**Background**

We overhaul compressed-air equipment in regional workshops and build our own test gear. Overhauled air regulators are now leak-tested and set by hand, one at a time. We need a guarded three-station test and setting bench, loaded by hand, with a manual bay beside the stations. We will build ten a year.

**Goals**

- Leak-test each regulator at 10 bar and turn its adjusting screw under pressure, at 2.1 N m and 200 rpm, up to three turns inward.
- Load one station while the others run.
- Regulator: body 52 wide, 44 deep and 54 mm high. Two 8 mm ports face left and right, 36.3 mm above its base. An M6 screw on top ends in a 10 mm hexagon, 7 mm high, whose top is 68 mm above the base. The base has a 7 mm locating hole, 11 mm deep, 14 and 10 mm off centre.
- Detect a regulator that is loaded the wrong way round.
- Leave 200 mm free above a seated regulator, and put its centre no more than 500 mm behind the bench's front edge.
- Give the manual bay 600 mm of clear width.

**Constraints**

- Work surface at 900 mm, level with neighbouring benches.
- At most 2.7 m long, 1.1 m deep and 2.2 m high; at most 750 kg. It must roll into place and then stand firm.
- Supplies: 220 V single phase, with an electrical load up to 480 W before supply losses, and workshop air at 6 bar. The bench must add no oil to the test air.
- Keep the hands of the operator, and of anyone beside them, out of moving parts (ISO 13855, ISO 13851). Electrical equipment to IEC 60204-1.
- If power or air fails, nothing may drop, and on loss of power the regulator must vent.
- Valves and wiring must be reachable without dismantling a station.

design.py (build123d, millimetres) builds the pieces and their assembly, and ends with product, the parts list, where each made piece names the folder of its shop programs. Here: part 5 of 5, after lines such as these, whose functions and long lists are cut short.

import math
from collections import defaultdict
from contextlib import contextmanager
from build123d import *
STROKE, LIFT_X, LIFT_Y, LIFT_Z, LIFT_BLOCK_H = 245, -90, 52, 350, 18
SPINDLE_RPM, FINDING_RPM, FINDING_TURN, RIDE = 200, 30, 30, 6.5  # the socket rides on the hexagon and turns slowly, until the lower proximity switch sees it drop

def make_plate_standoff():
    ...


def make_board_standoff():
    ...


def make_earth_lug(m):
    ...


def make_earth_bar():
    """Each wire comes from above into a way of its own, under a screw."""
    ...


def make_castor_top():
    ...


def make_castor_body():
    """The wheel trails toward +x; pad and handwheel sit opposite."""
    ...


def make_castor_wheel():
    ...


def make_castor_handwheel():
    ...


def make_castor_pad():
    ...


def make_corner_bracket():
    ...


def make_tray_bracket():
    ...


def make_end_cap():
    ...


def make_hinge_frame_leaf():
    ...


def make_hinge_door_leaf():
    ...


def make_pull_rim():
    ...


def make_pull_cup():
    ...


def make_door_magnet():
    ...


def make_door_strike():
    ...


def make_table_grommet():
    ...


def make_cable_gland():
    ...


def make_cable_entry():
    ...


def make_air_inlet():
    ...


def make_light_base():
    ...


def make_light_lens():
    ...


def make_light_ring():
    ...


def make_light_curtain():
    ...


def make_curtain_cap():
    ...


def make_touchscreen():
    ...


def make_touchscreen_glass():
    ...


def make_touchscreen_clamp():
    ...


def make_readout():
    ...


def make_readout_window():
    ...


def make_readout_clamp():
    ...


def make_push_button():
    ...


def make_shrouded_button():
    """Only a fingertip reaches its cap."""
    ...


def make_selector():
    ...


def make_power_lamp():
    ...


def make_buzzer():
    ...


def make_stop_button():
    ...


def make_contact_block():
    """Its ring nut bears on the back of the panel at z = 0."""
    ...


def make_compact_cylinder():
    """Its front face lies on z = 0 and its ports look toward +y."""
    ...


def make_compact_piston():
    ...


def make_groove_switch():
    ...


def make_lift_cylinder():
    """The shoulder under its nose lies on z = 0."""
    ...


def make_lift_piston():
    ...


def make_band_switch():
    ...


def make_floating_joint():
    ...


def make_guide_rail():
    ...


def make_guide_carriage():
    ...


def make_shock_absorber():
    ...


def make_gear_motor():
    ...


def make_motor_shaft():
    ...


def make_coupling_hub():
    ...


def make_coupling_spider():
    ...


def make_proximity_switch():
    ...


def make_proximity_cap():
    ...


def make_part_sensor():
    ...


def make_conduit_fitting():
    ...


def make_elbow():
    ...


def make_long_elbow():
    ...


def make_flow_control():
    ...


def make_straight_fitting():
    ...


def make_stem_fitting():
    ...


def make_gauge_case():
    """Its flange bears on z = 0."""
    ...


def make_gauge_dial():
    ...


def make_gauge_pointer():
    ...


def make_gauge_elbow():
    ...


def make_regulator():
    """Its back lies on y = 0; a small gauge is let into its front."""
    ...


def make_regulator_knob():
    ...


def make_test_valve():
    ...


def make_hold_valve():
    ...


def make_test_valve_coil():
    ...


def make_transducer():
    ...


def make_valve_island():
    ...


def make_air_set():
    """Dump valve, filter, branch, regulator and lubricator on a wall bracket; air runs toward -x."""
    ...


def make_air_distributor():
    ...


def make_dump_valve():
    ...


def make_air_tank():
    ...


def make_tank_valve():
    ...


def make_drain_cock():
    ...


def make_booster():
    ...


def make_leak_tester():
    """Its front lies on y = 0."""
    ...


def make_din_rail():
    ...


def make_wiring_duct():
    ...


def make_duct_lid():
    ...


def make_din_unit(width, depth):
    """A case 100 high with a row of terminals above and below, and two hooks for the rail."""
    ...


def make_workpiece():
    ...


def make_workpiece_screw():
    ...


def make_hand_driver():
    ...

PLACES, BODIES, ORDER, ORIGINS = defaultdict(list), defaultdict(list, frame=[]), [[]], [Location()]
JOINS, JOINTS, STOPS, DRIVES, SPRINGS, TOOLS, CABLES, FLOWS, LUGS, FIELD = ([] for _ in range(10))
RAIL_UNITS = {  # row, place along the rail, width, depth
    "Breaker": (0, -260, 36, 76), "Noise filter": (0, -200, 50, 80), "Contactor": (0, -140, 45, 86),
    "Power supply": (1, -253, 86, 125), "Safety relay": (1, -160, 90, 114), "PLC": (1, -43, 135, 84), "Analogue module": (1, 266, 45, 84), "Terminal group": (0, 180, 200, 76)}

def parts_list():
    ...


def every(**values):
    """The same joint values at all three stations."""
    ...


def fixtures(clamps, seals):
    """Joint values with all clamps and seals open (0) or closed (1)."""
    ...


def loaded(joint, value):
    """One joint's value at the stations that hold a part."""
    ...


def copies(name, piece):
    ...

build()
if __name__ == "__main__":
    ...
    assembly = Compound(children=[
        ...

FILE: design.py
        *copies("Board standoff", make_board_standoff()),  # Board standoff
        *copies("Earth lug", make_earth_lug(4)),  # Earth lug
        *copies("Earth lug M6", make_earth_lug(6)),  # Earth lug M6
        *copies("Earth bar", make_earth_bar()),  # Earth bar
        *copies("Cable entry", make_cable_entry()),  # Cable entry
        *copies("Plate standoff", make_plate_standoff()),  # Plate standoff
        *copies("Castor top", make_castor_top()),  # Castor top
        *copies("Castor body", make_castor_body()),  # Castor body
        *copies("Castor wheel", make_castor_wheel()),  # Castor wheel
        *copies("Castor handwheel", make_castor_handwheel()),  # Castor handwheel
        *copies("Castor pad", make_castor_pad()),  # Castor pad
        *copies("Corner bracket", make_corner_bracket()),  # Corner bracket
        *copies("Tray bracket", make_tray_bracket()),  # Tray bracket
        *copies("End cap", make_end_cap()),  # End cap
        *copies("Hinge frame leaf", make_hinge_frame_leaf()),  # Hinge frame leaf
        *copies("Hinge door leaf", make_hinge_door_leaf()),  # Hinge door leaf
        *copies("Pull rim", make_pull_rim()),  # Pull rim
        *copies("Pull cup", make_pull_cup()),  # Pull cup
        *copies("Door magnet", make_door_magnet()),  # Door magnet
        *copies("Door strike", make_door_strike()),  # Door strike
        *copies("Table grommet", make_table_grommet()),  # Table grommet
        *copies("Cable gland", make_cable_gland()),  # Cable gland
        *copies("Air inlet", make_air_inlet()),  # Air inlet
        *copies("Light base", make_light_base()),  # Light base
        *copies("Light ring", make_light_ring()),  # Light ring
        *copies("Green lens", make_light_lens()),  # Green lens
        *copies("Red lens", make_light_lens()),  # Red lens
        *copies("Light curtain", make_light_curtain()),  # Light curtain
        *copies("Curtain cap", make_curtain_cap()),  # Curtain cap
        *copies("Touchscreen", make_touchscreen()),  # Touchscreen
        *copies("Touchscreen glass", make_touchscreen_glass()),  # Touchscreen glass
        *copies("Touchscreen clamp", make_touchscreen_clamp()),  # Touchscreen clamp
        *copies("Readout", make_readout()),  # Readout
        *copies("Readout window", make_readout_window()),  # Readout window
        *copies("Readout clamp", make_readout_clamp()),  # Readout clamp
        *copies("Black button", make_push_button()),  # Black button
        *copies("Red button", make_push_button()),  # Red button
        *copies("Green button", make_push_button()),  # Green button
        *copies("Blue button", make_push_button()),  # Blue button
        *copies("Contact block", make_contact_block()),  # Contact block
        *copies("Black two-hand button", make_shrouded_button()),  # Black two-hand button
        *copies("Two-hand contacts", make_contact_block()),  # Two-hand contacts
        *copies("Selector", make_selector()),  # Selector
        *copies("Selector contacts", make_contact_block()),  # Selector contacts
        *copies("Power lamp", make_power_lamp()),  # Power lamp
        *copies("Lamp holder", make_contact_block()),  # Lamp holder
        *copies("Buzzer", make_buzzer()),  # Buzzer
        *copies("Buzzer base", make_contact_block()),  # Buzzer base
        *copies("Stop button", make_stop_button()),  # Stop button
        *copies("Stop contacts", make_contact_block()),  # Stop contacts
        *copies("Isolator handle", make_selector()),  # Isolator handle
        *copies("Isolator contacts", make_contact_block()),  # Isolator contacts
        *copies("Compact cylinder", make_compact_cylinder()),  # Compact cylinder
        *copies("Compact piston", make_compact_piston()),  # Compact piston
        *copies("Groove switch", make_groove_switch()),  # Groove switch
        *copies("Lift cylinder", make_lift_cylinder()),  # Lift cylinder
        *copies("Lift piston", make_lift_piston()),  # Lift piston
        *copies("Band switch", make_band_switch()),  # Band switch
        *copies("Floating joint", make_floating_joint()),  # Floating joint
        *copies("Guide rail", make_guide_rail()),  # Guide rail
        *copies("Guide carriage", make_guide_carriage()),  # Guide carriage
        *copies("Shock absorber", make_shock_absorber()),  # Shock absorber
        *copies("Gear motor", make_gear_motor()),  # Gear motor
        *copies("Motor shaft", make_motor_shaft()),  # Motor shaft
        *copies("Coupling hub", make_coupling_hub()),  # Coupling hub
        *copies("Coupling spider", make_coupling_spider()),  # Coupling spider
        *copies("Proximity switch", make_proximity_switch()),  # Proximity switch
        *copies("Proximity cap", make_proximity_cap()),  # Proximity cap
        *copies("Part sensor", make_part_sensor()),  # Part sensor
        *copies("Conduit fitting", make_conduit_fitting()),  # Conduit fitting
        *copies("Elbow", make_elbow()),  # Elbow
        *copies("Long elbow", make_long_elbow()),  # Long elbow
        *copies("Flow control", make_flow_control()),  # Flow control
        *copies("Straight fitting", make_straight_fitting()),  # Straight fitting
        *copies("Stem fitting", make_stem_fitting()),  # Stem fitting
        *copies("Gauge case", make_gauge_case()),  # Gauge case
        *copies("Gauge dial", make_gauge_dial()),  # Gauge dial
        *copies("Gauge pointer", make_gauge_pointer()),  # Gauge pointer
        *copies("Gauge elbow", make_gauge_elbow()),  # Gauge elbow
        *copies("Regulator", make_regulator()),  # Regulator
        *copies("Regulator knob", make_regulator_knob()),  # Regulator knob
        *copies("Test valve", make_test_valve()),  # Test valve
        *copies("Test valve coil", make_test_valve_coil()),  # Test valve coil
        *copies("Hold valve", make_hold_valve()),  # Hold valve
        *copies("Hold valve coil", make_test_valve_coil()),  # Hold valve coil
        *copies("Transducer", make_transducer()),  # Transducer
        *copies("Valve island", make_valve_island()),  # Valve island
        *copies("Air set", make_air_set()),  # Air set
        *copies("Air distributor", make_air_distributor()),  # Air distributor
        *copies("Air tank", make_air_tank()),  # Air tank
        *copies("Tank valve", make_tank_valve()),  # Tank valve
        *copies("Drain cock", make_drain_cock()),  # Drain cock
        *copies("Dump valve", make_dump_valve()),  # Dump valve
        *copies("Booster", make_booster()),  # Booster
        *copies("Leak tester", make_leak_tester()),  # Leak tester
        *copies("DIN rail", make_din_rail()),  # DIN rail
        *copies("Wiring duct", make_wiring_duct()),  # Wiring duct
        *copies("Duct lid", make_duct_lid()),  # Duct lid
        *copies("Breaker", make_din_unit(*RAIL_UNITS["Breaker"][2:])),  # Breaker
        *copies("Noise filter", make_din_unit(*RAIL_UNITS["Noise filter"][2:])),  # Noise filter
        *copies("Contactor", make_din_unit(*RAIL_UNITS["Contactor"][2:])),  # Contactor
        *copies("Power supply", make_din_unit(*RAIL_UNITS["Power supply"][2:])),  # Power supply
        *copies("Safety relay", make_din_unit(*RAIL_UNITS["Safety relay"][2:])),  # Safety relay
        *copies("PLC", make_din_unit(*RAIL_UNITS["PLC"][2:])),  # PLC
        *copies("Digital module", make_din_unit(70, 84)),  # Digital module
        *copies("Analogue module", make_din_unit(*RAIL_UNITS["Analogue module"][2:])),  # Analogue module
        *copies("Terminal group", make_din_unit(*RAIL_UNITS["Terminal group"][2:])),  # Terminal group
        *copies("Motor driver", make_din_unit(54, 110)),  # Motor driver
        *copies("Workpiece", make_workpiece()),  # Workpiece
        *copies("Workpiece screw", make_workpiece_screw()),  # Workpiece screw
        *copies("Hand driver", make_hand_driver()),  # Hand driver
    ])

    product = {
        "name": "Three-station air regulator test and setting bench",
        "yearly": 10,
        "pieces": parts_list(),
        "bodies": BODIES,
        "joins": JOINS,
        "joints": JOINTS,
        "stops": STOPS,
        "springs": SPRINGS,
        "drives": DRIVES,
        "tools": TOOLS,
        # 220 V, 10 A, all in the control box: cord, isolator, earth-leakage breaker, noise filter, supply. Cord, filter, box, floor, table, frame and each panel have a way of their own on the earth bar.
        # 24 V, 20 A from the supply. Motor rail, 12 A with each driver limited to 4 A: contactor, three drivers, one 7 mm cable and conduit to each motor and its encoder.
        # 24 V control rail, 7 A: fused terminals, safety relay, PLC and modules, screen, tester, readouts, lights, curtains, and a supply, an output and an input cable to each interface board.
        # Each board, 1 A: eight island coils on its MOVE rail and three test valves on the TEST rail, from PLC outputs; eight cylinder switches, two proximity switches and
        # the part sensor to PLC inputs; two transducers to the analogue module. Seals wait for part and clamp, and test air and head for the seals.
        # Each station is a zone of the safety relay. Its MOVE rail and its dump valve are live only while both its two-hand buttons are held and the stations' curtain is clear;
        # valve and buttons have a 5 mm cable each. Either one alone stops the air drives: the lines exhaust, the pilot checks hold each cylinder where it is, and a running test goes on.
        # That curtain also pauses the spindles, by the drivers' safe torque off. The manual bay's curtain and the other buttons go to PLC inputs only.
        # The stop button's two contacts drop all zones, the contactor and the TEST rail, so each part vents while it is still clamped; the blue button resets the relay.
        "cables": CABLES,
        "order": ORDER[0],
        "show": [
            {"move": {**fixtures(0, 0), **every(spindle=-FINDING_TURN)}, "seconds": 0.6},
            {"move": fixtures(1, 0), "seconds": 0.6},  # the clamp seats the part before either seal can tip it
            {"move": fixtures(1, 1), "seconds": 0.6},
            {"move": every(lift=RIDE - STROKE), "seconds": 1.6},
            {"move": {**every(lift=-STROKE), **loaded("float", RIDE)}, "seconds": 0.1},
            {"move": every(spindle=0), "seconds": FINDING_TURN / (6 * FINDING_RPM), "steady": True},
            {"move": loaded("float", 0), "seconds": 0.1},
            {"move": {**every(spindle=720), **loaded("adjusting screw", 720)}, "seconds": 1},
            {"move": every(lift=0), "seconds": 1.7},
            {"move": fixtures(1, 0), "seconds": 0.6},
            {"move": fixtures(0, 0), "seconds": 0.6},
        ],
        "spec": {"grams": 630000, "volts": 220, "watts": 480, "flows": FLOWS},
    }
